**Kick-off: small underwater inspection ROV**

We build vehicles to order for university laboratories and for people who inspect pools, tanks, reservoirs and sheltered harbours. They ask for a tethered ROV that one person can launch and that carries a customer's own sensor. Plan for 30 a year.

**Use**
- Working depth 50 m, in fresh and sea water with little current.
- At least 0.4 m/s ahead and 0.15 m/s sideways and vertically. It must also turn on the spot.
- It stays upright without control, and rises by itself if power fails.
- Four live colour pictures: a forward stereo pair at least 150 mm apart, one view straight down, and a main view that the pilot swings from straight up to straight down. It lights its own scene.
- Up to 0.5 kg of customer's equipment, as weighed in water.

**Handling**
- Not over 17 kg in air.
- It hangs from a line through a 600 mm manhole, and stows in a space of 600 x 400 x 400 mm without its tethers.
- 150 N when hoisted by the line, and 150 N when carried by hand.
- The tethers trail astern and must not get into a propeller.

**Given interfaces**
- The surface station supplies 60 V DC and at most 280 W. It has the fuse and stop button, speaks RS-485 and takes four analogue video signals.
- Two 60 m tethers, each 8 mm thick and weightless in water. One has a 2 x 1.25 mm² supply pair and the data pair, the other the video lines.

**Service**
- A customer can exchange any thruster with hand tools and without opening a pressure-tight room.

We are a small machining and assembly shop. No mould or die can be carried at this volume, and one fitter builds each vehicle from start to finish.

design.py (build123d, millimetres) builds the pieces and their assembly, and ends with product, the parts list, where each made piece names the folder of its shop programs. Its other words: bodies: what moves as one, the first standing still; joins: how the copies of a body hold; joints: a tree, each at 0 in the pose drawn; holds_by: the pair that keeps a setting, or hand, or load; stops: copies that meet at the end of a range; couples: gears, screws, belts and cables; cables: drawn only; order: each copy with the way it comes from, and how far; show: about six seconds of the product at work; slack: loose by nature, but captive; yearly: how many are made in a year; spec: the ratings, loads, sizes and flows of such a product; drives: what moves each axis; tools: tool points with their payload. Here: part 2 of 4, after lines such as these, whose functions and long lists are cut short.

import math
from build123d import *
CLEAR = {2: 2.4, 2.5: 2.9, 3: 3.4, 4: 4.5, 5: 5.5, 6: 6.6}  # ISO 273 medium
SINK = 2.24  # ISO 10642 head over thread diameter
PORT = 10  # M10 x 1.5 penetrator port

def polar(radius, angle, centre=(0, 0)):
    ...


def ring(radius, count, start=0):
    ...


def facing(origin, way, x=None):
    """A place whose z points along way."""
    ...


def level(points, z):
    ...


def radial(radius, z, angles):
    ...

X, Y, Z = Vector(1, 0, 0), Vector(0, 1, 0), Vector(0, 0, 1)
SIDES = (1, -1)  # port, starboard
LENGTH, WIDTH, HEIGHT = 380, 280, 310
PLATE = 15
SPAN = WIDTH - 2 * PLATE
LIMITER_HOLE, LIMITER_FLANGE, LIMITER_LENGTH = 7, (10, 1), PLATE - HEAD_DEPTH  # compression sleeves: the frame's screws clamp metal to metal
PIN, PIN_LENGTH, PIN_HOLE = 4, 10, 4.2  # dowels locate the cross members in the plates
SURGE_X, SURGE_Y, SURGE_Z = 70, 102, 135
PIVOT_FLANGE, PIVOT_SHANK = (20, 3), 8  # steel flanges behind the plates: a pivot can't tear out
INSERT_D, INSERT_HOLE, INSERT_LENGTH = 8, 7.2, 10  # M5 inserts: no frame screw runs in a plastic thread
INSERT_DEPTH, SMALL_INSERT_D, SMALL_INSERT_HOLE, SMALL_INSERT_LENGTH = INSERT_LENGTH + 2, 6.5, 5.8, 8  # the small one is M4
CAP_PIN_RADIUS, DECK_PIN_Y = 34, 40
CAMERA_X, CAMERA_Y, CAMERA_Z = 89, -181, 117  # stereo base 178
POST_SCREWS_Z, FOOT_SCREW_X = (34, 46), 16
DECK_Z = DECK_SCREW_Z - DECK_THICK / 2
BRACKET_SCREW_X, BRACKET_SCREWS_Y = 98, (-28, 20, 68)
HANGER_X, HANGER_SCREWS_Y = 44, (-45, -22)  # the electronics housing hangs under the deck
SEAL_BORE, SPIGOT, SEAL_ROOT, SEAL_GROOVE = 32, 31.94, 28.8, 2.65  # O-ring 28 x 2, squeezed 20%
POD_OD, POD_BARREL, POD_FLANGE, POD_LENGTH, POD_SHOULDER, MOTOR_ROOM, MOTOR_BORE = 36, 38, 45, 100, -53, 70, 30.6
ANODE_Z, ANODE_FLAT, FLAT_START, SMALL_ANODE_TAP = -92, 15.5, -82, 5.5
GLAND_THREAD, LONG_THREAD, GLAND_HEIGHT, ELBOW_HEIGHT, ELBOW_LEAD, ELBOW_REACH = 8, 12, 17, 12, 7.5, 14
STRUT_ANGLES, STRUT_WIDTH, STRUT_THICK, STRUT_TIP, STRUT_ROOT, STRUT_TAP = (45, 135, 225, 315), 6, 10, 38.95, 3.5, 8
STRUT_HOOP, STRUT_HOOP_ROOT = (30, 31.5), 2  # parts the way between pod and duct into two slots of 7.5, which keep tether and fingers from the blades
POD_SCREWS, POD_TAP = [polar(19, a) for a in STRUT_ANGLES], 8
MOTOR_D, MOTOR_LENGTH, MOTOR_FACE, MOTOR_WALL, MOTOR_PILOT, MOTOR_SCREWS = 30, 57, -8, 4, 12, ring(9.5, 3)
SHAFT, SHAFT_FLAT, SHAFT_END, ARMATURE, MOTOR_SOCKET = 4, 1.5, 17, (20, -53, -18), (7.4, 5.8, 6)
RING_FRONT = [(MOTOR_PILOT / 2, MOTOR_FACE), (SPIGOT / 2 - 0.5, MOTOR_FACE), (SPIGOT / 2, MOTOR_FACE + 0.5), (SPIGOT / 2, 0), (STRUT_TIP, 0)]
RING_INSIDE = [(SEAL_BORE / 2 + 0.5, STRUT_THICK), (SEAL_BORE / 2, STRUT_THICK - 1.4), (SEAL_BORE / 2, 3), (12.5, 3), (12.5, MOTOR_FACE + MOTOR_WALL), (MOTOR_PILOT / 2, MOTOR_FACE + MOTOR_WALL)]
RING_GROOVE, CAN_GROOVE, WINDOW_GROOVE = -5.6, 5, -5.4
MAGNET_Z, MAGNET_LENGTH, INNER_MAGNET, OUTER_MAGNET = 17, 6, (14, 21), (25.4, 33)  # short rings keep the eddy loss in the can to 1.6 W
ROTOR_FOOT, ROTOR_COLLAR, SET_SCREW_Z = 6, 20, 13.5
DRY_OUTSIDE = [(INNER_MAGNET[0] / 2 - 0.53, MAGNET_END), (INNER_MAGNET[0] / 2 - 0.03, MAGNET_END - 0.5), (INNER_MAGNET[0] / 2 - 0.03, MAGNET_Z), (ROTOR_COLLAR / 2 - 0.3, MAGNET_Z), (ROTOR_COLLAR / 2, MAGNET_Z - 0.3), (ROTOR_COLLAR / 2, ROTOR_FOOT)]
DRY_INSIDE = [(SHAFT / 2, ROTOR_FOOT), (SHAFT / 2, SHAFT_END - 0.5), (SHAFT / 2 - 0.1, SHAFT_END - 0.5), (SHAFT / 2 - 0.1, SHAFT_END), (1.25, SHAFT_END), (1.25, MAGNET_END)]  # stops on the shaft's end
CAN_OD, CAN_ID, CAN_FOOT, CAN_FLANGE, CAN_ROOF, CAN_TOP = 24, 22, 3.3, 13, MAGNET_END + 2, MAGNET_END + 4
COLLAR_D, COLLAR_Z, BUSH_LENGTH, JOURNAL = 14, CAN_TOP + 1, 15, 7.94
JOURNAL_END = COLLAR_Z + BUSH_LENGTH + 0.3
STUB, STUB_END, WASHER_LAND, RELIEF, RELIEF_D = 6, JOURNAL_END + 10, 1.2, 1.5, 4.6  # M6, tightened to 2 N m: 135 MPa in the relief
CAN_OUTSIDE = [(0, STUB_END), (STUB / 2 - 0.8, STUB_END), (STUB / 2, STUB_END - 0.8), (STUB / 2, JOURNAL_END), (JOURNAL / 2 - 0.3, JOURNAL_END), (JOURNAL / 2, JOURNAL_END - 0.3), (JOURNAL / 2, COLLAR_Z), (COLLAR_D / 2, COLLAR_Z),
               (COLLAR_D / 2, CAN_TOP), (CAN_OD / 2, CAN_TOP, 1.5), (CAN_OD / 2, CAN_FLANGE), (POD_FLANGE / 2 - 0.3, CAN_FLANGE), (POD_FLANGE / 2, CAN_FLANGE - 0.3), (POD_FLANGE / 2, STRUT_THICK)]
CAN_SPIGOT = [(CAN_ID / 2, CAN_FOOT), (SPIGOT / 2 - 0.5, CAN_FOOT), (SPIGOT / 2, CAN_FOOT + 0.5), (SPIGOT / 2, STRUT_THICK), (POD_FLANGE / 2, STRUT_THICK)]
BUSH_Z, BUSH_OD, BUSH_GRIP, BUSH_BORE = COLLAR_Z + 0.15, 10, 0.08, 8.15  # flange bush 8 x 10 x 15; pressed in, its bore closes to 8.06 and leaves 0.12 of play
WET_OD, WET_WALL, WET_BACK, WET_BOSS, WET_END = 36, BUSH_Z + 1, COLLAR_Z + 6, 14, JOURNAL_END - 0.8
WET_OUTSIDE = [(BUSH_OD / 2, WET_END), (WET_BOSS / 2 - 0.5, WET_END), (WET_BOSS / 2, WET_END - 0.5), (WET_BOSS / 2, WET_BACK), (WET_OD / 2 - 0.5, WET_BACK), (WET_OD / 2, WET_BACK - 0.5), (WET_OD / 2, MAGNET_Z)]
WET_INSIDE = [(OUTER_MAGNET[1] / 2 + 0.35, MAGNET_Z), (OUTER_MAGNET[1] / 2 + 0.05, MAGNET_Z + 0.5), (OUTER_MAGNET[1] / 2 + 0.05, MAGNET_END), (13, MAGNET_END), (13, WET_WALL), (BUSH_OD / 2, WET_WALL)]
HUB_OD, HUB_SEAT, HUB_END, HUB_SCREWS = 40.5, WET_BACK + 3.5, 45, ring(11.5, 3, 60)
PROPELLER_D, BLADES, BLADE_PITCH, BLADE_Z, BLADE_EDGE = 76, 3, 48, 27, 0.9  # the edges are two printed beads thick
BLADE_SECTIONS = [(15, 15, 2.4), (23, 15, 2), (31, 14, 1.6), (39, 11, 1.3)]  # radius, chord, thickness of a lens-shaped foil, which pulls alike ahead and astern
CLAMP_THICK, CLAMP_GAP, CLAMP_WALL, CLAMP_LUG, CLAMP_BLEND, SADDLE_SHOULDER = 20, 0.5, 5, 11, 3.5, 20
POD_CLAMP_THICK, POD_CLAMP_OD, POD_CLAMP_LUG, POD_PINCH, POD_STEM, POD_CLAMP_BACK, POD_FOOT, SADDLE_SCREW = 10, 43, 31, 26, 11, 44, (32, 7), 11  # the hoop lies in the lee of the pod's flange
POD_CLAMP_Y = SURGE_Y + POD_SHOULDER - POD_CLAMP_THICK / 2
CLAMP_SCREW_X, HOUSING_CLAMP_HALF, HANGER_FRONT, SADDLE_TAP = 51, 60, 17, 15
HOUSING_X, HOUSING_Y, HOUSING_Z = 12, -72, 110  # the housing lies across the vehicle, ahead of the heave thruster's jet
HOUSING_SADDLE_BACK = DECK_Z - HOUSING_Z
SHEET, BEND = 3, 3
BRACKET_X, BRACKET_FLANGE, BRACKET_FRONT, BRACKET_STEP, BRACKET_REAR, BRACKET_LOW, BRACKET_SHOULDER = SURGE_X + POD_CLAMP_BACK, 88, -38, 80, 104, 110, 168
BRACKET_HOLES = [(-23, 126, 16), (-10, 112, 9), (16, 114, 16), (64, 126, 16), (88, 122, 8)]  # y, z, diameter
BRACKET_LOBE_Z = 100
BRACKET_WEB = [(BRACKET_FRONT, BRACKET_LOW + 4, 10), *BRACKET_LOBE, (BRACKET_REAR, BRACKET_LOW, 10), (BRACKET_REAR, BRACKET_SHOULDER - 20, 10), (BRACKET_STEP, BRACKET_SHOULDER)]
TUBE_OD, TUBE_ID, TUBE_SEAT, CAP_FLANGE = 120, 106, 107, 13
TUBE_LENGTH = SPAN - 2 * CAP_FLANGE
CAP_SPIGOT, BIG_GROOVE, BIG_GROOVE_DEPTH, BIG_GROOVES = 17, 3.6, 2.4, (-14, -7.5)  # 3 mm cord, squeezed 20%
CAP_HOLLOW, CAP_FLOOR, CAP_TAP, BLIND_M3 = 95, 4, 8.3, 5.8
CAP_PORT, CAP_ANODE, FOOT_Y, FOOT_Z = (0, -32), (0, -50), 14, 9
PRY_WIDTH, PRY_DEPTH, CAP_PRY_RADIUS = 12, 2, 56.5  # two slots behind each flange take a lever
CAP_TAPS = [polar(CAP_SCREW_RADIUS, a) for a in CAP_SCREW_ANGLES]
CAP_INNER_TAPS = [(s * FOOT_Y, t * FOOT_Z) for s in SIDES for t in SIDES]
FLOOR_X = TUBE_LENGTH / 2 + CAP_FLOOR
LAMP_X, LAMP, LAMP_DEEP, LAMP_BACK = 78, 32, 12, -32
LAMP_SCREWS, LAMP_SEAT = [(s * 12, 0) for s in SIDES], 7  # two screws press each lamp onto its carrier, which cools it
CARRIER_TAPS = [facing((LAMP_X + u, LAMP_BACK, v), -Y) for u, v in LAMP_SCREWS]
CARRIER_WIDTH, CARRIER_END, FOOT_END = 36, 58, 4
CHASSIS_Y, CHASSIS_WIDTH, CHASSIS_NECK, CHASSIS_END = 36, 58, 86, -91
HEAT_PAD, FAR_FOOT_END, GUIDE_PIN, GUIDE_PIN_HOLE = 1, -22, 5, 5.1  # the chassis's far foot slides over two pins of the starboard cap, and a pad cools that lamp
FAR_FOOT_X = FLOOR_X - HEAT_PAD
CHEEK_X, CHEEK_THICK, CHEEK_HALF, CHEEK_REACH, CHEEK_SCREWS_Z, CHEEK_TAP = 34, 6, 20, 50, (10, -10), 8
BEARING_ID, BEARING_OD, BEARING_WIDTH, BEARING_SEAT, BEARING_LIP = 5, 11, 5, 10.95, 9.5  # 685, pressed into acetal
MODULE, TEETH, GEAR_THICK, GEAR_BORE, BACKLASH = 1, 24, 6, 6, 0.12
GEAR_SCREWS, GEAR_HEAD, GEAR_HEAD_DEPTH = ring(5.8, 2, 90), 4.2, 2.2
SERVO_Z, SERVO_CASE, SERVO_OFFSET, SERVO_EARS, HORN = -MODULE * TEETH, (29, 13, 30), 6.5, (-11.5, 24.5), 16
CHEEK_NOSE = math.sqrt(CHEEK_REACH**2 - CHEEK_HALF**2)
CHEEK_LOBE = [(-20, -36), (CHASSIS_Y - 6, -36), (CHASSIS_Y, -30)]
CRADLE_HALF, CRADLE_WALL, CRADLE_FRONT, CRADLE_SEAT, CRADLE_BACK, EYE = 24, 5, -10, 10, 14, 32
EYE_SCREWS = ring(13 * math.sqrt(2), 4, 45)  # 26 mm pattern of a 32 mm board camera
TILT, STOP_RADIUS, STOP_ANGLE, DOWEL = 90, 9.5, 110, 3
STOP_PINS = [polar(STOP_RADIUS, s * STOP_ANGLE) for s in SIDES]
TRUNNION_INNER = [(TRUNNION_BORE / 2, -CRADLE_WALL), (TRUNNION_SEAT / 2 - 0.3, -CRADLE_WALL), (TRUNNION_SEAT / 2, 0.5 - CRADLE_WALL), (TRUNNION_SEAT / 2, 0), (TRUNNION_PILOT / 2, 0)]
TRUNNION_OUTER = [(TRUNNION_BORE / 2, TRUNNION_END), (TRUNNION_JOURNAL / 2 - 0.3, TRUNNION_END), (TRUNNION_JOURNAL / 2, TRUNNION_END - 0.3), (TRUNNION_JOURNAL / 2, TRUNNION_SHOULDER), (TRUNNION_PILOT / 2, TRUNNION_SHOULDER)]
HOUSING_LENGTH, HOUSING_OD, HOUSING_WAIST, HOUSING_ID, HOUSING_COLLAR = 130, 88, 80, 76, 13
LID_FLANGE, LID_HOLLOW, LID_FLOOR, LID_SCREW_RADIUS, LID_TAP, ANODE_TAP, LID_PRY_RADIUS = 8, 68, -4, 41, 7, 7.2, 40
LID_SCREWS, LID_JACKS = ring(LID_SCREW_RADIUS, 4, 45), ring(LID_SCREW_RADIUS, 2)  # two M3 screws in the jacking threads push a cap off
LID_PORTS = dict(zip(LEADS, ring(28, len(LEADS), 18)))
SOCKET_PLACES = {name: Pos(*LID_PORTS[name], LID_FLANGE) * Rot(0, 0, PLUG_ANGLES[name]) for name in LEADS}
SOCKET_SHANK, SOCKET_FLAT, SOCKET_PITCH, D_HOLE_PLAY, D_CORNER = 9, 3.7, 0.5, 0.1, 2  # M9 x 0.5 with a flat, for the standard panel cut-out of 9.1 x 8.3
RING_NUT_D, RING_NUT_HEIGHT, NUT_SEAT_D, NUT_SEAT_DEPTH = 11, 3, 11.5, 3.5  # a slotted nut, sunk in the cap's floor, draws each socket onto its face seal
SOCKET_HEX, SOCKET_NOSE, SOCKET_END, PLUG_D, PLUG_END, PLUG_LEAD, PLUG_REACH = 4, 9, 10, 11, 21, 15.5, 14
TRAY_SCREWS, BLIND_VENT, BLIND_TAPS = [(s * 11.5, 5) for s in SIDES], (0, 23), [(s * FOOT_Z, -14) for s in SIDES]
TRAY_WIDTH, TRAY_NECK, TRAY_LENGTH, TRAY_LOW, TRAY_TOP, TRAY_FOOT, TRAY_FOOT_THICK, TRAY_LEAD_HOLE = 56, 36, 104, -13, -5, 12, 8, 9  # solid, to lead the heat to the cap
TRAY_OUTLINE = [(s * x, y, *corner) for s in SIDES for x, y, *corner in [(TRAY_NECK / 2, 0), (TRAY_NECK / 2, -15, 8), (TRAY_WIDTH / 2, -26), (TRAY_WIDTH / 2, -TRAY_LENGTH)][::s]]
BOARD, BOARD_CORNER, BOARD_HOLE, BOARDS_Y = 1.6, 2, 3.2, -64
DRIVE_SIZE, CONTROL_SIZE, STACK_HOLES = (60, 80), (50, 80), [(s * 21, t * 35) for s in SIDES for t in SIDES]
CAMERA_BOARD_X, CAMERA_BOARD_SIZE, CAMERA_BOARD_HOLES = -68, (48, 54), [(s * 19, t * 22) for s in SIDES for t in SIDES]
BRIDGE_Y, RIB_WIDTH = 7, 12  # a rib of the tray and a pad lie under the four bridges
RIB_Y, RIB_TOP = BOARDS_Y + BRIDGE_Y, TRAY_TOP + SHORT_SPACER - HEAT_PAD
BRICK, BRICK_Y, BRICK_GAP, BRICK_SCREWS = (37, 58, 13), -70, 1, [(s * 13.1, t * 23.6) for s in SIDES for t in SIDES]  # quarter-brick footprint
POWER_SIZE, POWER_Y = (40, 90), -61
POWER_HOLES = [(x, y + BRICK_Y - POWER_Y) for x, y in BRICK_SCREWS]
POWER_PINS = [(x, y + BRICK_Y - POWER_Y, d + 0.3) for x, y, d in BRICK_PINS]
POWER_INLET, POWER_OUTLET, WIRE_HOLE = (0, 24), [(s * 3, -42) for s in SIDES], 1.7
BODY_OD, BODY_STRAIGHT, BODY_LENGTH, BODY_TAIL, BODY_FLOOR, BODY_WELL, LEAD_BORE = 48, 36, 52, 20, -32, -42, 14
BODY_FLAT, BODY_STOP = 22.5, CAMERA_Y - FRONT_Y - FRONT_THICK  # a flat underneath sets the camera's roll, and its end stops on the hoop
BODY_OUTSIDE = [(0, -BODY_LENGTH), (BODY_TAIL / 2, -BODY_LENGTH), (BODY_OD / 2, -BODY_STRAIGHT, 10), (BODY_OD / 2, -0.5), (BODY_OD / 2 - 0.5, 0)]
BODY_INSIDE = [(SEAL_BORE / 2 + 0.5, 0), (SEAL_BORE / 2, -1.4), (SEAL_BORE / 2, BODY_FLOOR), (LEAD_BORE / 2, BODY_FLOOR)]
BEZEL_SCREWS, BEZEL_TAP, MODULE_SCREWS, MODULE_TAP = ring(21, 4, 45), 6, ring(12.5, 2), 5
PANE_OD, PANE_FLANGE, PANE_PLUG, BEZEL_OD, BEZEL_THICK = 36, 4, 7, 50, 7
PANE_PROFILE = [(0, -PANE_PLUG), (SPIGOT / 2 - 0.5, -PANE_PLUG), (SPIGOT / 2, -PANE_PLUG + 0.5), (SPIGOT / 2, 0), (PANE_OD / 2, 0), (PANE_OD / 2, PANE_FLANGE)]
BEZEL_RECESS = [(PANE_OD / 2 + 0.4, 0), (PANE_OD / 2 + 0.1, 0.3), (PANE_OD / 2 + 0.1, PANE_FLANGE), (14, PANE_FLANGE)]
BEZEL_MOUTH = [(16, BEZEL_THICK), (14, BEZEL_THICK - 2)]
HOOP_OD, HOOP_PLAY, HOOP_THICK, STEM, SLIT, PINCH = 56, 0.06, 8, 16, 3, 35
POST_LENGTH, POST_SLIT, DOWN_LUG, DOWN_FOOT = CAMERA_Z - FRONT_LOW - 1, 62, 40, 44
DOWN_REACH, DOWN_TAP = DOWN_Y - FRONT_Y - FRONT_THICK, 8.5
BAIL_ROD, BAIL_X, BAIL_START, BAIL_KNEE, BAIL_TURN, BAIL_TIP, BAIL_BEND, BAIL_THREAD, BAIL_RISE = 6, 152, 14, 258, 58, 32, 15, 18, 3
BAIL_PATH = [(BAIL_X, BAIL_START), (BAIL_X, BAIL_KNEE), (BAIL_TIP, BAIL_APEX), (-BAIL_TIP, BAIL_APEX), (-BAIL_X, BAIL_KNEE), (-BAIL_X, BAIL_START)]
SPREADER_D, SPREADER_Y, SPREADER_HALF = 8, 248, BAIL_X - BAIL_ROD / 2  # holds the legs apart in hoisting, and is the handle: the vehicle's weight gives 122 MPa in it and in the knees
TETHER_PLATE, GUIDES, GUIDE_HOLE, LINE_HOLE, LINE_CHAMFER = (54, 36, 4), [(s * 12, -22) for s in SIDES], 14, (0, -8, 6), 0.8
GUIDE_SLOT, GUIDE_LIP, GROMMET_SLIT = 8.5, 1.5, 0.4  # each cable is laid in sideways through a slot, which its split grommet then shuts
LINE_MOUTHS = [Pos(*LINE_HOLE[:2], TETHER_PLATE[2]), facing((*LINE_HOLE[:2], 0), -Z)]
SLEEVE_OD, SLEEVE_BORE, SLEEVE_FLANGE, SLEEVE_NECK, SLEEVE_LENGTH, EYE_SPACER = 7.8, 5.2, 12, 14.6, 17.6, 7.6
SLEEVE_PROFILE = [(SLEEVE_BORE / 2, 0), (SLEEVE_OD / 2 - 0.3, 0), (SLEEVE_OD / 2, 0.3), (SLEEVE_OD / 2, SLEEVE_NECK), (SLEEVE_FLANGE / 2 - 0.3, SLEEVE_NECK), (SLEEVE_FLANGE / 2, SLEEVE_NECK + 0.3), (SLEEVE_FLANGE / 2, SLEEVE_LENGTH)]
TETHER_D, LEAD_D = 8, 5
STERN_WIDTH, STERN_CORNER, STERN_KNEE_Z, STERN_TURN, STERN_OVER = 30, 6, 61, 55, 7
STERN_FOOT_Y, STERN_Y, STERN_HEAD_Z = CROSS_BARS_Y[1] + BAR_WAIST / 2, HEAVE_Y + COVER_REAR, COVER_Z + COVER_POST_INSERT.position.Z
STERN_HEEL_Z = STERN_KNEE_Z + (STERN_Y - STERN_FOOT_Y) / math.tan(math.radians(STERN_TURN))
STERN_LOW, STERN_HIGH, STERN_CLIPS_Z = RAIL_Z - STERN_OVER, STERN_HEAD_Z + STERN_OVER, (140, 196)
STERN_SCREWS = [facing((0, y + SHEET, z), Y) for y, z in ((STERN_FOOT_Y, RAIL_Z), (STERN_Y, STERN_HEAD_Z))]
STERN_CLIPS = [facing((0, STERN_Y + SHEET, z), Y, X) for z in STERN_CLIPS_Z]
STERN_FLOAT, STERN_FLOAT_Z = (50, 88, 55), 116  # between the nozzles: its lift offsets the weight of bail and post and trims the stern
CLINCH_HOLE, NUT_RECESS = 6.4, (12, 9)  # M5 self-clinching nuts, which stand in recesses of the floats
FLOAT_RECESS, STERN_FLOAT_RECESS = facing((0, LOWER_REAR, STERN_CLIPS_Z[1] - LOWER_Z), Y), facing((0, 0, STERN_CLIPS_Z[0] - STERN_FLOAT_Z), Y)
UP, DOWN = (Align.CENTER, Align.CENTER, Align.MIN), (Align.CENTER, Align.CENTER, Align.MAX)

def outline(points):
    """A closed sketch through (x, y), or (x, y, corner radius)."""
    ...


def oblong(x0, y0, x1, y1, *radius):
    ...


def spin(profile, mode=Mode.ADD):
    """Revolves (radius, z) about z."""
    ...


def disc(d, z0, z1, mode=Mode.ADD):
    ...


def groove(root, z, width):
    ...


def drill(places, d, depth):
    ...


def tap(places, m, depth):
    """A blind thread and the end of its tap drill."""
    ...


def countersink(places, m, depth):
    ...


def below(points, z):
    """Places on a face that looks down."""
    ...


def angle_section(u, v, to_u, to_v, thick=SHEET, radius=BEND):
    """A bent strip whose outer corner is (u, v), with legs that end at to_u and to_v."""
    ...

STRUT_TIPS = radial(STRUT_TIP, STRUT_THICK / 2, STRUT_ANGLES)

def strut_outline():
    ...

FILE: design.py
def make_strut_ring():
    with BuildPart() as struts:
        spin(RING_FRONT + [(STRUT_TIP, STRUT_THICK)] + RING_INSIDE)
        extrude(strut_outline(), STRUT_THICK, both=True, mode=Mode.INTERSECT)
        spin(oblong(STRUT_HOOP[0], 0, STRUT_HOOP[1], STRUT_THICK))
        corners = struts.edges().filter_by(Axis.Z).filter_by(lambda edge: STRUT_HOOP[0] - 0.1 < math.hypot(edge.center().X, edge.center().Y) < STRUT_HOOP[1] + 0.1 and abs(edge.center().Y) > 1)
        fillet(corners, STRUT_HOOP_ROOT)
        groove(SEAL_ROOT, RING_GROOVE, SEAL_GROOVE)
        drill(level(POD_SCREWS, STRUT_THICK), CLEAR[3], STRUT_THICK)
        drill(level(MOTOR_SCREWS, MOTOR_FACE + MOTOR_WALL), CLEAR[2.5], MOTOR_WALL)
        tap(STRUT_TIPS, 3, STRUT_TAP)
    return struts.part


def make_dry_rotor():
    with BuildPart() as rotor:
        spin(DRY_OUTSIDE + DRY_INSIDE)
        drill(radial(ROTOR_COLLAR / 2, SET_SCREW_Z, [0]), 3, ROTOR_COLLAR / 2)
    return rotor.part


def make_can():
    with BuildPart() as can:
        spin(CAN_OUTSIDE + CAN_SPIGOT[-2::-1] + [(CAN_ID / 2, CAN_ROOF), (0, CAN_ROOF)])
        groove(SEAL_ROOT, CAN_GROOVE, SEAL_GROOVE)
        groove(RELIEF_D, JOURNAL_END + WASHER_LAND, RELIEF)
        drill(level(POD_SCREWS, CAN_FLANGE), CLEAR[3], CAN_FLANGE - STRUT_THICK)
    return can.part


def make_wet_rotor():
    with BuildPart() as rotor:
        spin(WET_OUTSIDE + WET_INSIDE)
        drill(level(HUB_SCREWS, WET_BACK), 3, WET_BACK - WET_WALL)
    return rotor.part


def foil(chord, thick):
    with BuildSketch() as sketch:
        with BuildLine():
            for s in SIDES:
                ThreePointArc((-s * chord / 2, s * BLADE_EDGE / 2), (0, s * thick / 2), (s * chord / 2, s * BLADE_EDGE / 2))
                Line((s * chord / 2, s * BLADE_EDGE / 2), (s * chord / 2, -s * BLADE_EDGE / 2))
        make_face()
    return sketch.sketch


def blade():
    with BuildPart() as vane:
        loft([Plane.YZ.offset(radius) * Pos(0, BLADE_Z) * Rot(0, 0, math.degrees(math.atan(BLADE_PITCH / (2 * math.pi * radius)))) * foil(chord, thick) for radius, chord, thick in BLADE_SECTIONS])
        disc(PROPELLER_D, 0, HUB_END, Mode.INTERSECT)
    return vane.part


def make_right_propeller():
    vane = blade()
    with BuildPart() as propeller:
        spin([(0, MAGNET_Z), (HUB_OD / 2, MAGNET_Z), (HUB_OD / 2, HUB_SEAT, 12), (16.5, HUB_END), (0, HUB_END)])
        with PolarLocations(0, BLADES):
            add(vane)
        disc(WET_OD + 0.4, MAGNET_Z, WET_BACK, Mode.SUBTRACT)
        disc(WET_BOSS + 0.4, WET_BACK, HUB_END, Mode.SUBTRACT)
        drill(level(HUB_SCREWS, HUB_END), CLEAR[3], HUB_END - WET_BACK)
        drill(level(HUB_SCREWS, HUB_END), 6.2, HUB_END - HUB_SEAT)
    return propeller.part


def make_left_propeller():
    with BuildPart() as propeller:
        mirror(make_right_propeller(), Plane.XZ)
    return propeller.part


def saddle_outline():
    """It hangs toward +y from the deck; its front slopes away under the camera tube."""
    half, back = HOUSING_CLAMP_HALF, HOUSING_SADDLE_BACK
    with BuildSketch() as sketch:
        add(outline([(half, -CLAMP_GAP), (half, -back), (HANGER_FRONT, -back), (-half, -SADDLE_SHOULDER), (-half, -CLAMP_GAP)]))
        Circle(HOUSING_WAIST / 2, mode=Mode.SUBTRACT)
    return sketch.sketch


def clamp_outline(bore, half):
    with BuildSketch() as sketch:
        Circle(bore / 2 + CLAMP_WALL)
        Rectangle(2 * half, 2 * CLAMP_LUG)
        fillet([v for v in sketch.vertices() if abs(v.Y - CLAMP_LUG) < 0.01 and abs(v.X) < half - 1], CLAMP_BLEND)
        with Locations((0, CLAMP_GAP)):
            Rectangle(2 * half, bore, align=(Align.CENTER, Align.MAX), mode=Mode.SUBTRACT)
        Circle(bore / 2, mode=Mode.SUBTRACT)
    return sketch.sketch


def across(x, y, way=Y):
    """A pair of places in the middle of a saddle's thickness."""
    return [facing((s * x, y, CLAMP_THICK / 2), way) for s in SIDES]


SADDLE_TAPS = across(CLAMP_SCREW_X, -CLAMP_GAP)
SADDLE_INSERTS = [facing((y - HOUSING_Y, -HOUSING_SADDLE_BACK, CLAMP_THICK / 2), -Y) for y in HANGER_SCREWS_Y]
POD_PINCH_HEAD = facing((STEM / 2, -POD_PINCH, POD_CLAMP_THICK / 2), X)
POD_FOOT_TAPS = [facing((s * SADDLE_SCREW, POD_CLAMP_BACK, POD_CLAMP_THICK / 2), Y) for s in SIDES]


def pod_clamp_outline():
    """A hoop with a lug toward -y, and a slim stem and a foot toward +y."""
    sole = POD_CLAMP_BACK - POD_FOOT[1]
    with BuildSketch() as sketch:
        Circle(POD_CLAMP_OD / 2)
        add(outline(oblong(-STEM / 2, -POD_CLAMP_LUG, STEM / 2, 0)))
        add(outline(oblong(-POD_STEM / 2, 0, POD_STEM / 2, sole)))
        add(outline(oblong(-POD_FOOT[0] / 2, sole, POD_FOOT[0] / 2, POD_CLAMP_BACK)))
        fillet([v for v in sketch.vertices() if abs(v.X) < STEM / 2 + 0.01 and 1 - POD_CLAMP_LUG < v.Y < sole + 1], CLAMP_BLEND)
    return sketch.sketch


def make_pod_clamp():
    hoop = slit_hoop(pod_clamp_outline(), hoop_bore(POD_OD), POD_CLAMP_LUG, POD_CLAMP_THICK, POD_PINCH_HEAD)
    with BuildPart() as clamp:
        add(hoop)
        drill(POD_FOOT_TAPS, 4, POD_FOOT[1])
    return clamp.part


def make_housing_saddle():
    with BuildPart() as saddle:
        extrude(saddle_outline(), CLAMP_THICK, dir=Z)
        tap(SADDLE_TAPS, 5, SADDLE_TAP)
        drill(SADDLE_INSERTS, INSERT_HOLE, INSERT_DEPTH)
    return saddle.part


def make_housing_clamp():
    with BuildPart() as clamp:
        extrude(clamp_outline(HOUSING_WAIST, HOUSING_CLAMP_HALF), CLAMP_THICK)
        drill(across(CLAMP_SCREW_X, CLAMP_LUG), CLEAR[5], CLAMP_LUG)
    return clamp.part


def make_port_bracket():
    """Origin on the vehicle's centre line."""
    outer = BRACKET_X + SHEET
    side = BRACKET_WEB + [(BRACKET_STEP, DECK_Z), (BRACKET_FRONT, DECK_Z)]
    with BuildPart() as bracket:
        extrude(Plane.XZ * outline(angle_section(outer, DECK_Z, BRACKET_FLANGE, BRACKET_LOBE_Z)), LENGTH, both=True)
        extrude(Plane.YZ * outline(side), SPAN, mode=Mode.INTERSECT)
        for y, z, d in BRACKET_HOLES:
            drill([facing((outer, y, z), X)], d, SHEET)
        drill([facing((outer, POD_CLAMP_Y, SURGE_Z + s * SADDLE_SCREW), X) for s in SIDES], CLEAR[4], SHEET)
        drill([Pos(BRACKET_SCREW_X, y, DECK_Z) for y in BRACKET_SCREWS_Y], CLEAR[4], SHEET)
    return bracket.part


def make_starboard_bracket():
    with BuildPart() as bracket:
        mirror(make_port_bracket(), Plane.YZ)
    return bracket.part


# ---------------------------------------------------------------- camera housing pieces
def cap_outside(od, bore, flange):
    """A plug cap from the end of its spigot to the rim of its flange; z = 0 bears on the tube."""
    spigot = bore / 2 - 0.05
    return [(spigot - 0.6, -CAP_SPIGOT), (spigot, -CAP_SPIGOT + 1), (spigot, 0), (od / 2 - 0.5, 0), (od / 2, 0.5), (od / 2, flange - 0.5), (od / 2 - 0.5, flange)]


def cap_inside(hollow, floor):
    return [(hollow / 2 + 0.5, -CAP_SPIGOT), (hollow / 2, -CAP_SPIGOT + 0.5), (hollow / 2, floor), (0, floor)]


def pry_slots(radius):
    """Two notches in a flange's rim, from that radius outward."""
    return [outline(oblong(-PRY_WIDTH / 2, s * radius, PRY_WIDTH / 2, s * (radius + 14), 3.5)) for s in SIDES]


TUBE_MOUTH = [(TUBE_SEAT / 2 + 0.8, TUBE_LENGTH / 2), (TUBE_SEAT / 2, TUBE_LENGTH / 2 - 2.2), (TUBE_SEAT / 2, TUBE_LENGTH / 2 - CAP_SPIGOT - 1), (TUBE_ID / 2, TUBE_LENGTH / 2 - CAP_SPIGOT - 2)]


def both_ends(half):
    return half + [(r, -z, *corner) for r, z, *corner in half[::-1]]


def make_camera_tube():
    with BuildPart() as tube:
        spin(both_ends([(TUBE_OD / 2, TUBE_LENGTH / 2)] + TUBE_MOUTH))
    return tube.part


def make_tube_cap():
    with BuildPart() as cap:
        spin(cap_inside(CAP_HOLLOW, CAP_FLOOR)[::-1] + cap_outside(TUBE_OD, TUBE_SEAT, CAP_FLANGE) + [(0, CAP_FLANGE)])
        for z in BIG_GROOVES:
            groove(TUBE_SEAT - 2 * BIG_GROOVE_DEPTH, z, BIG_GROOVE)
        tap(level(CAP_TAPS, CAP_FLANGE), 5, CAP_TAP)
        drill(level([CAP_PORT], CAP_FLANGE), PORT, CAP_FLANGE)
        drill([Pos(0, CAP_PIN_RADIUS, CAP_FLANGE)], PIN, PIN_LENGTH / 2)
        tap(level([CAP_ANODE], CAP_FLANGE), 3, SMALL_ANODE_TAP)
        tap(below(CAP_INNER_TAPS, CAP_FLOOR), 3, BLIND_M3)
        for slot in pry_slots(CAP_PRY_RADIUS):
            extrude(slot, PRY_DEPTH, dir=Z, mode=Mode.SUBTRACT)
    return cap.part


def carrier(foot):
    """Origin in the middle of the tube."""
    with BuildPart() as angle:
        extrude(outline(angle_section(foot, LAMP_BACK, CARRIER_END, -FOOT_END)), CARRIER_WIDTH / 2, both=True)
        drill([facing((foot, -FOOT_Y, s * FOOT_Z), X) for s in SIDES], CLEAR[3], SHEET)
        drill(CARRIER_TAPS, 3, SHEET)
    return angle.part


def make_lamp_carrier():
    return carrier(FLOOR_X)


def make_short_carrier():
    return carrier(FAR_FOOT_X - SHEET)


CHASSIS_SIDE = [(CHASSIS_NECK + 8, CARRIER_WIDTH / 2), (CHASSIS_NECK, CHASSIS_WIDTH / 2), (CHASSIS_END, CHASSIS_WIDTH / 2), (CHASSIS_END - 3, CARRIER_WIDTH / 2)]
CHEEK_SCREWS = [(s * (CHEEK_X + CHEEK_THICK / 2), z) for s in SIDES for z in CHEEK_SCREWS_Z]
CHASSIS_TAPS = [(CAMERA_BOARD_X + u, v) for u, v in CAMERA_BOARD_HOLES] + [(s * FOOT_Z, 0) for s in SIDES]  # board, desiccant
FAR_FOOT_PINS, FAR_FOOT_TAPS = ([facing((-FAR_FOOT_X, y, s * FOOT_Z), -X) for s in SIDES] for y in (FOOT_Y, -FOOT_Y))


def make_chassis():
    """Origin in the middle of the tube."""
    half, back = [(FLOOR_X, CARRIER_WIDTH / 2)] + CHASSIS_SIDE + [(-FAR_FOOT_X, CARRIER_WIDTH / 2)], CHASSIS_Y + SHEET
    with BuildPart() as chassis:
        extrude(outline(angle_section(FLOOR_X, back, 0, FOOT_END)), CHASSIS_WIDTH / 2, both=True)
        extrude(outline(angle_section(-FAR_FOOT_X, back, 0, FAR_FOOT_END)), CHASSIS_WIDTH / 2, both=True)
        extrude(Plane.XZ * outline(half + [(p[0], -p[1], *p[2:]) for p in half[::-1]]), TUBE_OD, both=True, mode=Mode.INTERSECT)
        drill([facing((FLOOR_X, FOOT_Y, s * FOOT_Z), X) for s in SIDES], CLEAR[3], SHEET)
        drill([facing((x, back, z), Y) for x, z in CHEEK_SCREWS], CLEAR[3], SHEET)
        drill([facing((x, back, z), Y) for x, z in CHASSIS_TAPS] + FAR_FOOT_TAPS, 3, SHEET)
        drill(FAR_FOOT_PINS, GUIDE_PIN_HOLE, SHEET)
    return chassis.part


def cheek_outline(lobe):
    """The nose reaches nearly to the tube and keeps the lamps' glare off the lens."""
    with BuildSketch() as sketch:
        with BuildLine():
            Polyline((-CHEEK_NOSE, -CHEEK_HALF), *lobe, (CHASSIS_Y, CHEEK_HALF), (-CHEEK_NOSE, CHEEK_HALF))
            ThreePointArc((-CHEEK_NOSE, CHEEK_HALF), (-CHEEK_REACH, 0), (-CHEEK_NOSE, -CHEEK_HALF))
        make_face()
    return sketch.sketch


SERVO_HALF = [size / 2 + 0.3 for size in SERVO_CASE[:2]]
SERVO_WINDOW, HORN_HOLE = oblong(SERVO_OFFSET - SERVO_HALF[0], SERVO_Z - SERVO_HALF[1], SERVO_OFFSET + SERVO_HALF[0], SERVO_Z + SERVO_HALF[1], 2), HORN + 1.2
CHEEK_TAPS = [facing((CHASSIS_Y, z, CHEEK_THICK / 2), X) for z in CHEEK_SCREWS_Z]


def make_servo_cheek():
    with BuildPart() as cheek:
        extrude(cheek_outline(CHEEK_LOBE), CHEEK_THICK)
        extrude(outline(SERVO_WINDOW), CHEEK_THICK, mode=Mode.SUBTRACT)
        drill([Pos(0, SERVO_Z, CHEEK_THICK)], HORN_HOLE, CHEEK_THICK)
        disc(BEARING_LIP, 0, CHEEK_THICK, Mode.SUBTRACT)
        disc(BEARING_SEAT, 0, BEARING_WIDTH, Mode.SUBTRACT)
        drill([Pos(y, SERVO_Z, CHEEK_THICK) for y in SERVO_EARS], 2, CHEEK_THICK)
        tap(CHEEK_TAPS, 3, CHEEK_TAP)
    return cheek.part


def make_stop_cheek():
    with BuildPart() as cheek:
        extrude(cheek_outline([(CHASSIS_Y, -CHEEK_HALF)]), CHEEK_THICK)
        disc(BEARING_LIP, 0, CHEEK_THICK, Mode.SUBTRACT)
        disc(BEARING_SEAT, CHEEK_THICK - BEARING_WIDTH, CHEEK_THICK, Mode.SUBTRACT)
        drill(level(STOP_PINS, CHEEK_THICK), DOWEL, CHEEK_THICK)
        tap(CHEEK_TAPS, 3, CHEEK_TAP)
    return cheek.part


TRUNNION_SEATS = [facing((s * CRADLE_HALF, 0, 0), s * X, Y) for s in SIDES]
CRADLE_TAPS = [facing((CRADLE_HALF, *p), X) for p in GEAR_SCREWS]
CRADLE_STOP = facing((-CRADLE_HALF, STOP_RADIUS, 0), -X)


def make_cradle():
    gap = CRADLE_HALF - CRADLE_WALL
    with BuildPart() as cradle:
        extrude(outline(oblong(-CRADLE_HALF, CRADLE_FRONT, CRADLE_HALF, CRADLE_BACK)), EYE / 2, both=True)
        extrude(outline(oblong(-gap, CRADLE_FRONT, gap, CRADLE_SEAT)), EYE / 2, both=True, mode=Mode.SUBTRACT)
        drill([facing((x, CRADLE_BACK, z), Y) for x, z in EYE_SCREWS], CLEAR[2], CRADLE_BACK - CRADLE_SEAT)
        drill(TRUNNION_SEATS, BEARING_ID, CRADLE_WALL)
        drill(CRADLE_TAPS, 2, CRADLE_WALL)
        drill([CRADLE_STOP], DOWEL, CRADLE_WALL + 1)
    return cradle.part


def make_trunnion():
    with BuildPart() as pin:
        spin(TRUNNION_INNER + TRUNNION_OUTER[::-1])
    return pin.part


def make_gear():
    """Involute spur gear, 20 degrees."""
    pitch = MODULE * TEETH / 2
    base, root, tip = pitch * math.cos(math.radians(20)), pitch - 1.25 * MODULE, pitch + MODULE
    involute = lambda r: math.degrees(math.tan(math.acos(base / r)) - math.acos(base / r))
    half = lambda r: 90 / TEETH - math.degrees(BACKLASH / 2 / pitch) + involute(pitch) - involute(max(r, base))
    radii = [base + (tip - base) * k / 4 for k in range(5)]
    with BuildPart() as gear:
        with BuildSketch():
            with BuildLine():
                for a in (360 * k / TEETH for k in range(TEETH)):
                    for s in SIDES:
                        Line(polar(root, a + s * half(root)), polar(base, a + s * half(base)))
                        Spline(*[polar(r, a + s * half(r)) for r in radii])
                    ThreePointArc(polar(tip, a - half(tip)), polar(tip, a), polar(tip, a + half(tip)))
                    ThreePointArc(polar(root, a + half(root)), polar(root, a + 180 / TEETH), polar(root, a + 360 / TEETH - half(root)))
            make_face()
        extrude(amount=GEAR_THICK, dir=Z)
        disc(GEAR_BORE, 0, GEAR_THICK, Mode.SUBTRACT)
        drill(level(GEAR_SCREWS, GEAR_THICK), CLEAR[2], GEAR_THICK)
        drill(level(GEAR_SCREWS, GEAR_THICK), GEAR_HEAD, GEAR_HEAD_DEPTH)
    return gear.part


def make_servo_gear():
    return make_gear()


def make_cradle_gear():
    return make_gear()


# ---------------------------------------------------------------- electronics housing pieces
HOUSING_END = HOUSING_LENGTH / 2
HOUSING_OUTSIDE = [(HOUSING_OD / 2 - 0.3, HOUSING_END), (HOUSING_OD / 2, HOUSING_END - 0.3), (HOUSING_OD / 2, HOUSING_END - HOUSING_COLLAR), (HOUSING_WAIST / 2, HOUSING_END - HOUSING_COLLAR - 7)]
HOUSING_MOUTH = [(HOUSING_ID / 2 + 0.6, HOUSING_END), (HOUSING_ID / 2, HOUSING_END - 1.7)]


def make_electronics_tube():
    with BuildPart() as tube:
        spin(both_ends(HOUSING_OUTSIDE) + both_ends(HOUSING_MOUTH)[::-1])
        tap(level(LID_SCREWS, HOUSING_END) + below(LID_SCREWS, -HOUSING_END), 3, LID_TAP)
    return tube.part


def housing_cap():
    with BuildPart() as cap:
        spin(cap_inside(LID_HOLLOW, LID_FLOOR)[::-1] + cap_outside(HOUSING_OD, HOUSING_ID, LID_FLANGE) + [(0, LID_FLANGE)])
        for z in BIG_GROOVES:
            groove(HOUSING_ID - 2 * BIG_GROOVE_DEPTH, z, BIG_GROOVE)
        drill(level(LID_SCREWS, LID_FLANGE), CLEAR[3], LID_FLANGE)
        drill(level(LID_JACKS, LID_FLANGE), 3, LID_FLANGE)
        for slot in pry_slots(LID_PRY_RADIUS):
            extrude(slot, PRY_DEPTH, dir=Z, mode=Mode.SUBTRACT)
    return cap.part


def d_shape(play=0):
    """A socket's shank, or with play its hole; the flat lies toward +x, the way its lead leaves."""
    with BuildSketch() as sketch:
        Circle((SOCKET_SHANK + play) / 2)
        with Locations((SOCKET_FLAT + play / 2, 0)):
            Rectangle(SOCKET_SHANK, SOCKET_SHANK, align=(Align.MIN, Align.CENTER), mode=Mode.SUBTRACT)
        fillet([v for v in sketch.vertices() if v.X > 0], D_CORNER)
    return sketch.sketch


def make_electronics_cap():
    blank, hole = housing_cap(), d_shape(D_HOLE_PLAY)
    with BuildPart() as cap:
        add(blank)
        drill([Pos(0, 0, LID_FLANGE)], PORT, LID_FLANGE - LID_FLOOR)
        for at in SOCKET_PLACES.values():
            extrude(at * hole, LID_FLANGE - LID_FLOOR, dir=-Z, mode=Mode.SUBTRACT)
        drill(below(LID_PORTS.values(), LID_FLOOR), NUT_SEAT_D, NUT_SEAT_DEPTH)
        tap(below(TRAY_SCREWS, LID_FLOOR), 4, ANODE_TAP)
    return cap.part


def make_blind_cap():
    blank = housing_cap()
    with BuildPart() as cap:
        add(blank)
        drill(level([BLIND_VENT], LID_FLANGE), PORT, LID_FLANGE - LID_FLOOR)
        tap([Pos(0, 0, LID_FLANGE)], 4, ANODE_TAP)
        tap(below(BLIND_TAPS, LID_FLOOR), 3, BLIND_M3)
    return cap.part


TRAY_TAPS = [(x, BOARDS_Y + y) for x, y in STACK_HOLES]
TRAY_BRICK = [(x, BRICK_Y + y) for x, y in BRICK_SCREWS]
TRAY_FOOT_HOLES = [facing((x, 0, z), Y) for x, z in TRAY_SCREWS]

def make_tray():
    """Origin in the middle of the cap's floor."""
    with BuildPart() as tray:
        extrude(Pos(0, 0, TRAY_LOW) * outline(TRAY_OUTLINE), TRAY_TOP - TRAY_LOW, dir=Z)
        slab(-TRAY_NECK / 2, -TRAY_FOOT_THICK, TRAY_NECK / 2, 0, TRAY_TOP, TRAY_FOOT)
        slab(-TRAY_WIDTH / 2, RIB_Y - RIB_WIDTH / 2, TRAY_WIDTH / 2, RIB_Y + RIB_WIDTH / 2, TRAY_TOP, RIB_TOP)
        drill(TRAY_FOOT_HOLES, CLEAR[4], TRAY_FOOT_THICK)
        drill([facing((0, 0, 0), Y)], TRAY_LEAD_HOLE, TRAY_FOOT_THICK)
        drill(level(TRAY_TAPS, TRAY_TOP), 3, TRAY_TOP - TRAY_LOW)
        drill(level(TRAY_BRICK, TRAY_TOP), CLEAR[3], TRAY_TOP - TRAY_LOW)
    return tray.part


def bare_board(size, holes, pins=()):
    with BuildPart() as board:
        with BuildSketch():
            RectangleRounded(*size, BOARD_CORNER)
        extrude(amount=BOARD)
        drill(level(holes, BOARD), BOARD_HOLE, BOARD)
        for x, y, d in pins:
            drill([Pos(x, y, BOARD)], d, BOARD)
    return board.part


def make_power_board():
    return bare_board(POWER_SIZE, POWER_HOLES, POWER_PINS + [(*pad, WIRE_HOLE) for pad in POWER_OUTLET])


def make_drive_board():
    return bare_board(DRIVE_SIZE, STACK_HOLES)


def make_control_board():
    return bare_board(CONTROL_SIZE, STACK_HOLES)


def make_camera_board():
    return bare_board(CAMERA_BOARD_SIZE, CAMERA_BOARD_HOLES)


# ---------------------------------------------------------------- fixed camera pieces
def make_camera_body():
    with BuildPart() as body:
        spin(BODY_OUTSIDE + BODY_INSIDE + [(LEAD_BORE / 2, BODY_WELL), (0, BODY_WELL)])
        disc(PORT, -BODY_LENGTH, BODY_WELL, Mode.SUBTRACT)
        extrude(Plane.YZ * outline(oblong(-BODY_OD, -BODY_LENGTH, -BODY_FLAT, BODY_STOP)), BODY_OD, both=True, mode=Mode.SUBTRACT)
        tap(level(BEZEL_SCREWS, 0), 3, BEZEL_TAP)
        tap(level(MODULE_SCREWS, BODY_FLOOR), 2.5, MODULE_TAP)
    return body.part


def make_camera_window():
    with BuildPart() as pane:
        spin(PANE_PROFILE + [(0, PANE_FLANGE)])
        groove(SEAL_ROOT, WINDOW_GROOVE, SEAL_GROOVE)
    return pane.part


def make_bezel():
    with BuildPart() as bezel:
        spin(BEZEL_RECESS[::-1] + [(BEZEL_OD / 2, 0), (BEZEL_OD / 2, BEZEL_THICK)] + BEZEL_MOUTH)
        countersink(level(BEZEL_SCREWS, BEZEL_THICK), 3, BEZEL_THICK)
    return bezel.part


def hoop_outline(stem, foot=0):
    """A clamping hoop with a stem toward -y, and a foot toward +y."""
    with BuildSketch() as sketch:
        Circle(HOOP_OD / 2)
        Rectangle(STEM, stem, align=(Align.CENTER, Align.MAX))
        fillet([v for v in sketch.vertices() if abs(abs(v.X) - STEM / 2) < 0.01 and -stem + 1 < v.Y < 0], CLAMP_BLEND)
        if foot:
            Rectangle(DOWN_FOOT, foot, align=(Align.CENTER, Align.MIN))
            fillet([v for v in sketch.vertices() if abs(abs(v.X) - DOWN_FOOT / 2) < 0.01 and v.Y < foot - 1], CLAMP_BLEND)
    return sketch.sketch


PINCH_HEAD = facing((STEM / 2, -PINCH, HOOP_THICK / 2), X)
POST_TAPS = [(0, z - CAMERA_Z) for z in POST_SCREWS_Z]
DOWN_TAPS = [facing((s * FOOT_SCREW_X, DOWN_REACH, HOOP_THICK / 2), Y) for s in SIDES]


def hoop_bore(d, flat=0):
    """Round, or with a flat toward -y."""
    with BuildSketch() as sketch:
        Circle((d + HOOP_PLAY) / 2)
        if flat:
            add(outline(oblong(-d, -d, d, -flat - HOOP_PLAY / 2)), mode=Mode.SUBTRACT)
            fillet([v for v in sketch.vertices() if v.Y < 1 - flat], CLAMP_BLEND)
    return sketch.sketch


def slit_hoop(shape, bore, slit, thick=HOOP_THICK, pinch=PINCH_HEAD):
    with BuildPart() as hoop:
        extrude(shape, thick, dir=Z)
        extrude(bore, thick, dir=Z, mode=Mode.SUBTRACT)
        with BuildSketch():
            SlotCenterPoint((0, -slit / 2), (0, -slit), SLIT)
        extrude(amount=thick, mode=Mode.SUBTRACT)
        drill([pinch], 3, STEM)
        drill([pinch], CLEAR[3], STEM / 2)
    return hoop.part


def make_camera_post():
    hoop = slit_hoop(hoop_outline(POST_LENGTH), hoop_bore(BODY_OD, BODY_FLAT), POST_SLIT)
    with BuildPart() as post:
        add(hoop)
        drill(level(POST_TAPS, HOOP_THICK), 4, HOOP_THICK)
    return post.part


def make_down_clamp():
    hoop = slit_hoop(hoop_outline(DOWN_LUG, DOWN_REACH), hoop_bore(BODY_OD, BODY_FLAT), DOWN_LUG)
    with BuildPart() as clamp:
        add(hoop)
        tap(DOWN_TAPS, 4, DOWN_TAP)
    return clamp.part


# ---------------------------------------------------------------- bail pieces
def make_bail():
    with BuildPart() as bail:
        with BuildLine():
            FilletPolyline(*BAIL_PATH, radius=BAIL_BEND)
        with BuildSketch(Plane(origin=(*BAIL_PATH[0], 0), z_dir=Y)):
            Circle(BAIL_ROD / 2)
        sweep()
    return bail.part


def make_spreader():
    with BuildPart() as rod:
        disc(SPREADER_D, -SPREADER_HALF, SPREADER_HALF)
    return rod.part


def make_tether_plate():
    width, depth, thick = TETHER_PLATE
    with BuildPart() as plate:
        extrude(outline([(-width / 2, -depth, 8), (width / 2, -depth, 8), (width / 2, 0), (-width / 2, 0)]), thick)
        drill(level(GUIDES, thick), GUIDE_HOLE, thick)
        for x, y in GUIDES:
            extrude(outline(oblong(x, y - GUIDE_SLOT / 2, math.copysign(width, x), y + GUIDE_SLOT / 2)), thick, dir=Z, mode=Mode.SUBTRACT)
        fillet(plate.edges().filter_by(Axis.Z).filter_by(lambda edge: abs(abs(edge.center().Y - GUIDES[0][1]) - GUIDE_SLOT / 2) < 0.01), GUIDE_LIP)
        drill(LINE_MOUTHS[:1], LINE_HOLE[2], thick)
        chamfer(plate.edges().filter_by(GeomType.CIRCLE).filter_by(lambda edge: abs(2 * edge.radius - LINE_HOLE[2]) < 0.01), LINE_CHAMFER)
    return plate.part


def make_stern_post():
    """Origin on the vehicle's centre line."""
    mitre = SHEET * math.tan(math.radians(STERN_TURN / 2))
    ahead = [(STERN_FOOT_Y, STERN_LOW), (STERN_FOOT_Y, STERN_KNEE_Z, BEND + SHEET), (STERN_Y, STERN_HEEL_Z, BEND), (STERN_Y, STERN_HIGH)]
    abaft = [(STERN_FOOT_Y + SHEET, STERN_LOW), (STERN_FOOT_Y + SHEET, STERN_KNEE_Z - mitre, BEND), (STERN_Y + SHEET, STERN_HEEL_Z - mitre, BEND + SHEET), (STERN_Y + SHEET, STERN_HIGH)]
    with BuildPart() as post:
        extrude(Plane.YZ * outline(ahead + abaft[::-1]), STERN_WIDTH / 2, both=True)
        ends = post.edges().filter_by(Axis.Y).group_by(Axis.Z)
        fillet(ends[0] + ends[-1], STERN_CORNER)
        drill(STERN_SCREWS, CLEAR[4], SHEET)
        drill(STERN_CLIPS, CLINCH_HOLE, SHEET)
    return post.part


def stern_float_outline():
    """Its flat back lies on the post, and its round nose points ahead."""
    width, length, _ = STERN_FLOAT
    with BuildSketch() as sketch:
        Rectangle(width, length - width / 2, align=(Align.CENTER, Align.MAX))
        with Locations((0, width / 2 - length)):
            Circle(width / 2)
    return sketch.sketch


def make_stern_float():
    with BuildPart() as block:
        extrude(stern_float_outline(), STERN_FLOAT[2])
        drill([STERN_FLOAT_RECESS], *NUT_RECESS)
    return block.part


def make_pivot_flange():
    """Threaded M5, with a knurled shank; origin on the plate's outer face."""
    od, thick = PIVOT_FLANGE
    with BuildPart() as flange:
        disc(PIVOT_SHANK + 0.08, -PLATE, 0)
        disc(od, -PLATE - thick, -PLATE)
        disc(5, -PLATE - thick, 0, Mode.SUBTRACT)
    return flange.part


def make_pivot_sleeve():
    with BuildPart() as sleeve:
        spin(SLEEVE_PROFILE + [(SLEEVE_BORE / 2, SLEEVE_LENGTH)])
    return sleeve.part


# ---------------------------------------------------------------- bought parts
def hexagon(flats, z0, z1, mode=Mode.ADD):
    extrude(Pos(0, 0, z0) * outline(ring(flats / math.sqrt(3), 6)), z1 - z0, dir=Z, mode=mode)


def slab(x0, y0, x1, y1, z0, z1, *radius):
    extrude(Pos(0, 0, z0) * outline(oblong(x0, y0, x1, y1, *radius)), z1 - z0, dir=Z)


def make_ring(bore, od, z0, z1):
    with BuildPart() as part:
        spin(oblong(bore / 2, z0, od / 2, z1))
    return part.part


def make_cap_screw(m, length):
    """ISO 4762."""
    head, key = {2: (3.8, 1.5), 2.5: (4.5, 2), 3: (5.5, 2.5), 4: (7, 3), 5: (8.5, 4), 6: (10, 5)}[m]
    with BuildPart() as screw:
        spin([(0, -length), (m / 2, -length), (m / 2, 0), (head / 2, 0), (head / 2, m), (0, m)])
        hexagon(key, m / 2, m, Mode.SUBTRACT)
    return screw.part


def make_button_screw(m, length):
    """ISO 7380."""
    with BuildPart() as screw:
        spin([(0, -length), (m / 2, -length), (m / 2, 0), (0.95 * m, 0), (0.9 * m, 0.2 * m), (0.4 * m, 0.55 * m), (0, 0.55 * m)])
        hexagon(0.62 * m, 0.2 * m, 0.55 * m, Mode.SUBTRACT)
    return screw.part


def make_sunk_screw(m, length):
    """ISO 10642."""
    with BuildPart() as screw:
        spin([(0, -length), (m / 2, -length), (m / 2, -(SINK - 1) * m / 2), (SINK * m / 2, 0), (0, 0)])
        hexagon(0.62 * m, -0.44 * m, 0, Mode.SUBTRACT)
    return screw.part


def make_pin(d, z0, z1):
    with BuildPart() as pin:
        disc(d, z0, z1)
    return pin.part


def make_locknut():
    """ISO 7040 M6."""
    with BuildPart() as nut:
        hexagon(10, 0, 5.2)
        disc(9.4, 5.2, 7)
        disc(STUB, 0, 7, Mode.SUBTRACT)
    return nut.part


def make_nut():
    """ISO 4032 M6."""
    with BuildPart() as nut:
        hexagon(10, 0, 5.2)
        disc(BAIL_ROD, 0, 5.2, Mode.SUBTRACT)
    return nut.part


def make_clinch_nut():
    """M5; origin on the face that it is pressed into."""
    with BuildPart() as nut:
        disc(8.7, 0, 2)
        disc(CLINCH_HOLE + 0.08, -2.2, 0)
        disc(5, -2.2, 2, Mode.SUBTRACT)
    return nut.part


def make_limiter():
    """Flanged compression sleeve; origin under its screw's head."""
    flange, thick = LIMITER_FLANGE
    with BuildPart() as sleeve:
        disc(flange, -thick, 0)
        disc(LIMITER_HOLE + 0.08, -thick - LIMITER_LENGTH, -thick)
        disc(CLEAR[5], -thick - LIMITER_LENGTH, 0, Mode.SUBTRACT)
    return sleeve.part


def make_guide_pin():
    with BuildPart() as pin:
        spin([(0, -4.5), (1.5, -4.5), (1.5, 0), (GUIDE_PIN / 2, 0), (GUIDE_PIN / 2, 5), (1, 9), (0, 9)])
    return pin.part


def make_pad(length, width):
    """Gap pad, drawn free: it is squeezed by a sixth."""
    with BuildPart() as pad:
        slab(-length / 2, -width / 2, length / 2, width / 2, 0, HEAT_PAD + 0.2)
    return pad.part


def make_grommet(hole, sheet):
    """Split toward +x."""
    waist = hole / 2
    with BuildPart() as grommet:
        spin(both_ends([(waist - 1.5, sheet / 2 + 1.5, 1), (waist + 1.5, sheet / 2 + 1.5, 1), (waist + 1.5, sheet / 2), (waist, sheet / 2)]))
        Box(hole, GROMMET_SLIT, 2 * sheet, align=(Align.MIN, Align.CENTER, Align.CENTER), mode=Mode.SUBTRACT)
    return grommet.part


def make_o_ring(bore, cord):
    with BuildPart() as seal:
        Torus((bore + cord) / 2, cord / 2)
    return seal.part


def make_bulkhead(height, bore=0, length=GLAND_THREAD, neck=13):
    """M10 x 1.5 fitting with a face seal under its hexagon: penetrator, vent plug or depth sensor."""
    with BuildPart() as fitting:
        spin([(0, -length), (PORT / 2, -length), (PORT / 2, 0), (neck / 2, 0), (neck / 2, height, 2), (0, height)])
        hexagon(14, 0, 5)
        if bore:
            disc(bore, -length, height, Mode.SUBTRACT)
    return fitting.part


def side_outlet(d, height, reach, bore):
    """The nozzle of an elbow or a plug, toward +x."""
    with Locations(facing((0, 0, height), X)):
        Cylinder(d / 2, reach, align=UP)
        Cylinder(bore / 2, reach, align=UP, mode=Mode.SUBTRACT)


def make_elbow():
    """M10 x 1.5 penetrator whose head swivels until it is tight; its lead is potted in."""
    with BuildPart() as fitting:
        spin([(0, -GLAND_THREAD), (PORT / 2, -GLAND_THREAD), (PORT / 2, 0), (6.5, 0), (6.5, ELBOW_HEIGHT, 1), (0, ELBOW_HEIGHT)])
        hexagon(14, 0, 3)
        side_outlet(8, ELBOW_LEAD, ELBOW_REACH, LEAD_D + 0.2)
        disc(LEAD_D + 0.6, -GLAND_THREAD, ELBOW_LEAD + 3, Mode.SUBTRACT)
    return fitting.part


def make_socket():
    """Bulkhead socket whose key lies in line with the flat of its shank; its contacts are left out."""
    shank = d_shape()
    with BuildPart() as socket:
        extrude(shank, LONG_THREAD, dir=-Z)
        hexagon(13, 0, SOCKET_HEX)
        disc(SOCKET_NOSE, SOCKET_HEX, SOCKET_END)
        disc(6, -LONG_THREAD, 2 - LONG_THREAD, Mode.SUBTRACT)
    return socket.part


def make_ring_nut():
    """Slotted for a face key."""
    with BuildPart() as nut:
        spin(oblong(SOCKET_SHANK / 2, 0, RING_NUT_D / 2, RING_NUT_HEIGHT))
        with Locations((0, 0, RING_NUT_HEIGHT)):
            Box(RING_NUT_D + 1, 1.5, 1, align=DOWN, mode=Mode.SUBTRACT)
    return nut.part


def make_plug(d):
    """Angled plug with a screwed sleeve, moulded on its cable; origin on the cap's face."""
    with BuildPart() as plug:
        spin([(SOCKET_NOSE / 2, SOCKET_HEX + 0.5), (PLUG_D / 2, SOCKET_HEX + 0.5), (PLUG_D / 2, PLUG_END, 2), (0, PLUG_END), (0, SOCKET_END), (SOCKET_NOSE / 2, SOCKET_END)])
        side_outlet(d + 2.5, PLUG_LEAD, PLUG_REACH, d + 0.2)
    return plug.part


def make_depth_sensor():
    with BuildPart() as sensor:
        add(make_bulkhead(12, length=LONG_THREAD))
        drill([Pos(0, 0, 12)], 2.5, 3)
    return sensor.part


def make_motor():
    back = MOTOR_FACE - MOTOR_LENGTH
    with BuildPart() as motor:
        disc(MOTOR_D, back, MOTOR_FACE)
        disc(MOTOR_PILOT - 0.04, MOTOR_FACE, MOTOR_FACE + 2)
        with Locations((0, 0, back)):
            Box(*MOTOR_SOCKET, align=DOWN)
        with Locations((0, 0, back - 1)):
            Box(*[size - 1.4 for size in MOTOR_SOCKET[:2]], MOTOR_SOCKET[2], align=DOWN, mode=Mode.SUBTRACT)
        disc(SHAFT + 0.06, back + 3, MOTOR_FACE + 2, Mode.SUBTRACT)
        disc(ARMATURE[0] + 0.6, ARMATURE[1] - 0.05, ARMATURE[2] + 0.05, Mode.SUBTRACT)
        drill(level(MOTOR_SCREWS, MOTOR_FACE), 2.5, 5.5)
    return motor.part


def make_motor_shaft():
    with BuildPart() as shaft:
        disc(SHAFT - 0.01, MOTOR_FACE - MOTOR_LENGTH + 3.1, SHAFT_END)
        chamfer(shaft.edges().group_by(Axis.Z)[-1], 0.7)
        disc(*ARMATURE)
        extrude(Pos(0, 0, ROTOR_FOOT) * outline(oblong(SHAFT_FLAT, -SHAFT, SHAFT, SHAFT)), SHAFT_END, mode=Mode.SUBTRACT)
    return shaft.part


def make_bush():
    """As bought, before it is pressed in."""
    with BuildPart() as bush:
        disc(BUSH_OD + BUSH_GRIP, BUSH_Z, BUSH_Z + BUSH_LENGTH)
        disc(COLLAR_D, BUSH_Z, WET_WALL)
        disc(BUSH_BORE, BUSH_Z, BUSH_Z + BUSH_LENGTH, Mode.SUBTRACT)
        drill(level(ring(BUSH_BORE / 2 - 0.3, 3), BUSH_Z + BUSH_LENGTH), 1.4, BUSH_LENGTH)
    return bush.part


def make_servo():
    """Origin on the output axis at the top of the case."""
    length, width, height = SERVO_CASE
    with BuildPart() as servo:
        slab(SERVO_OFFSET - length / 2, -width / 2, SERVO_OFFSET + length / 2, width / 2, 0, height, 2)
        slab(SERVO_EARS[0] - 2.5, -width / 2 + 1, SERVO_EARS[1] + 2.5, width / 2 - 1, CHEEK_THICK, CHEEK_THICK + 2)
        drill([Pos(y, 0, CHEEK_THICK + 2) for y in SERVO_EARS], CLEAR[2], 2)
        disc(5.06, 0, 8, Mode.SUBTRACT)
    return servo.part


def make_servo_horn():
    with BuildPart() as horn:
        disc(5, -1, 7.9)
        disc(HORN, -3.5, -0.6)
        disc(GEAR_BORE - 0.04, -5.5, -3.5)
        drill(level(GEAR_SCREWS, -0.6), 2, 2.9)
    return horn.part


def make_tilt_camera():
    with BuildPart() as camera:
        extrude(Plane.XZ.offset(-CRADLE_SEAT) * outline(oblong(-EYE / 2, -EYE / 2, EYE / 2, EYE / 2, 2)), 16)
        with Locations(facing((0, CRADLE_SEAT - 16, 0), -Y)):
            Cylinder(7, 12, align=UP)
            with Locations((0, 0, 12)):
                Cylinder(9, 5, align=UP)
        drill([facing((0, CRADLE_SEAT - 33, 0), -Y)], 13, 1.5)
        drill([facing((x, CRADLE_SEAT, z), Y) for x, z in EYE_SCREWS], 2, 5)
    return camera.part


def make_camera_module():
    with BuildPart() as camera:
        disc(30, BODY_FLOOR, BODY_FLOOR + 2)
        disc(19, BODY_FLOOR, -15)
        disc(14, -15, -8)
        disc(10, -9, -8, Mode.SUBTRACT)
        drill(level(MODULE_SCREWS, BODY_FLOOR + 2), CLEAR[2.5], 2)
    return camera.part


def make_lamp():
    with BuildPart() as lamp:
        slab(-LAMP / 2, -LAMP / 2, LAMP / 2, LAMP / 2, 0, LAMP_DEEP - 2, 2)
        with GridLocations(14, 16, 2, 2):
            with Locations((0, 0, LAMP_DEEP - 2)):
                Cone(6, 4, 2, align=UP)
        drill(level(LAMP_SCREWS, LAMP_DEEP), CLEAR[3], LAMP_DEEP)
        drill(level(LAMP_SCREWS, LAMP_DEEP), 6.2, LAMP_DEEP - LAMP_SEAT)
    return lamp.part
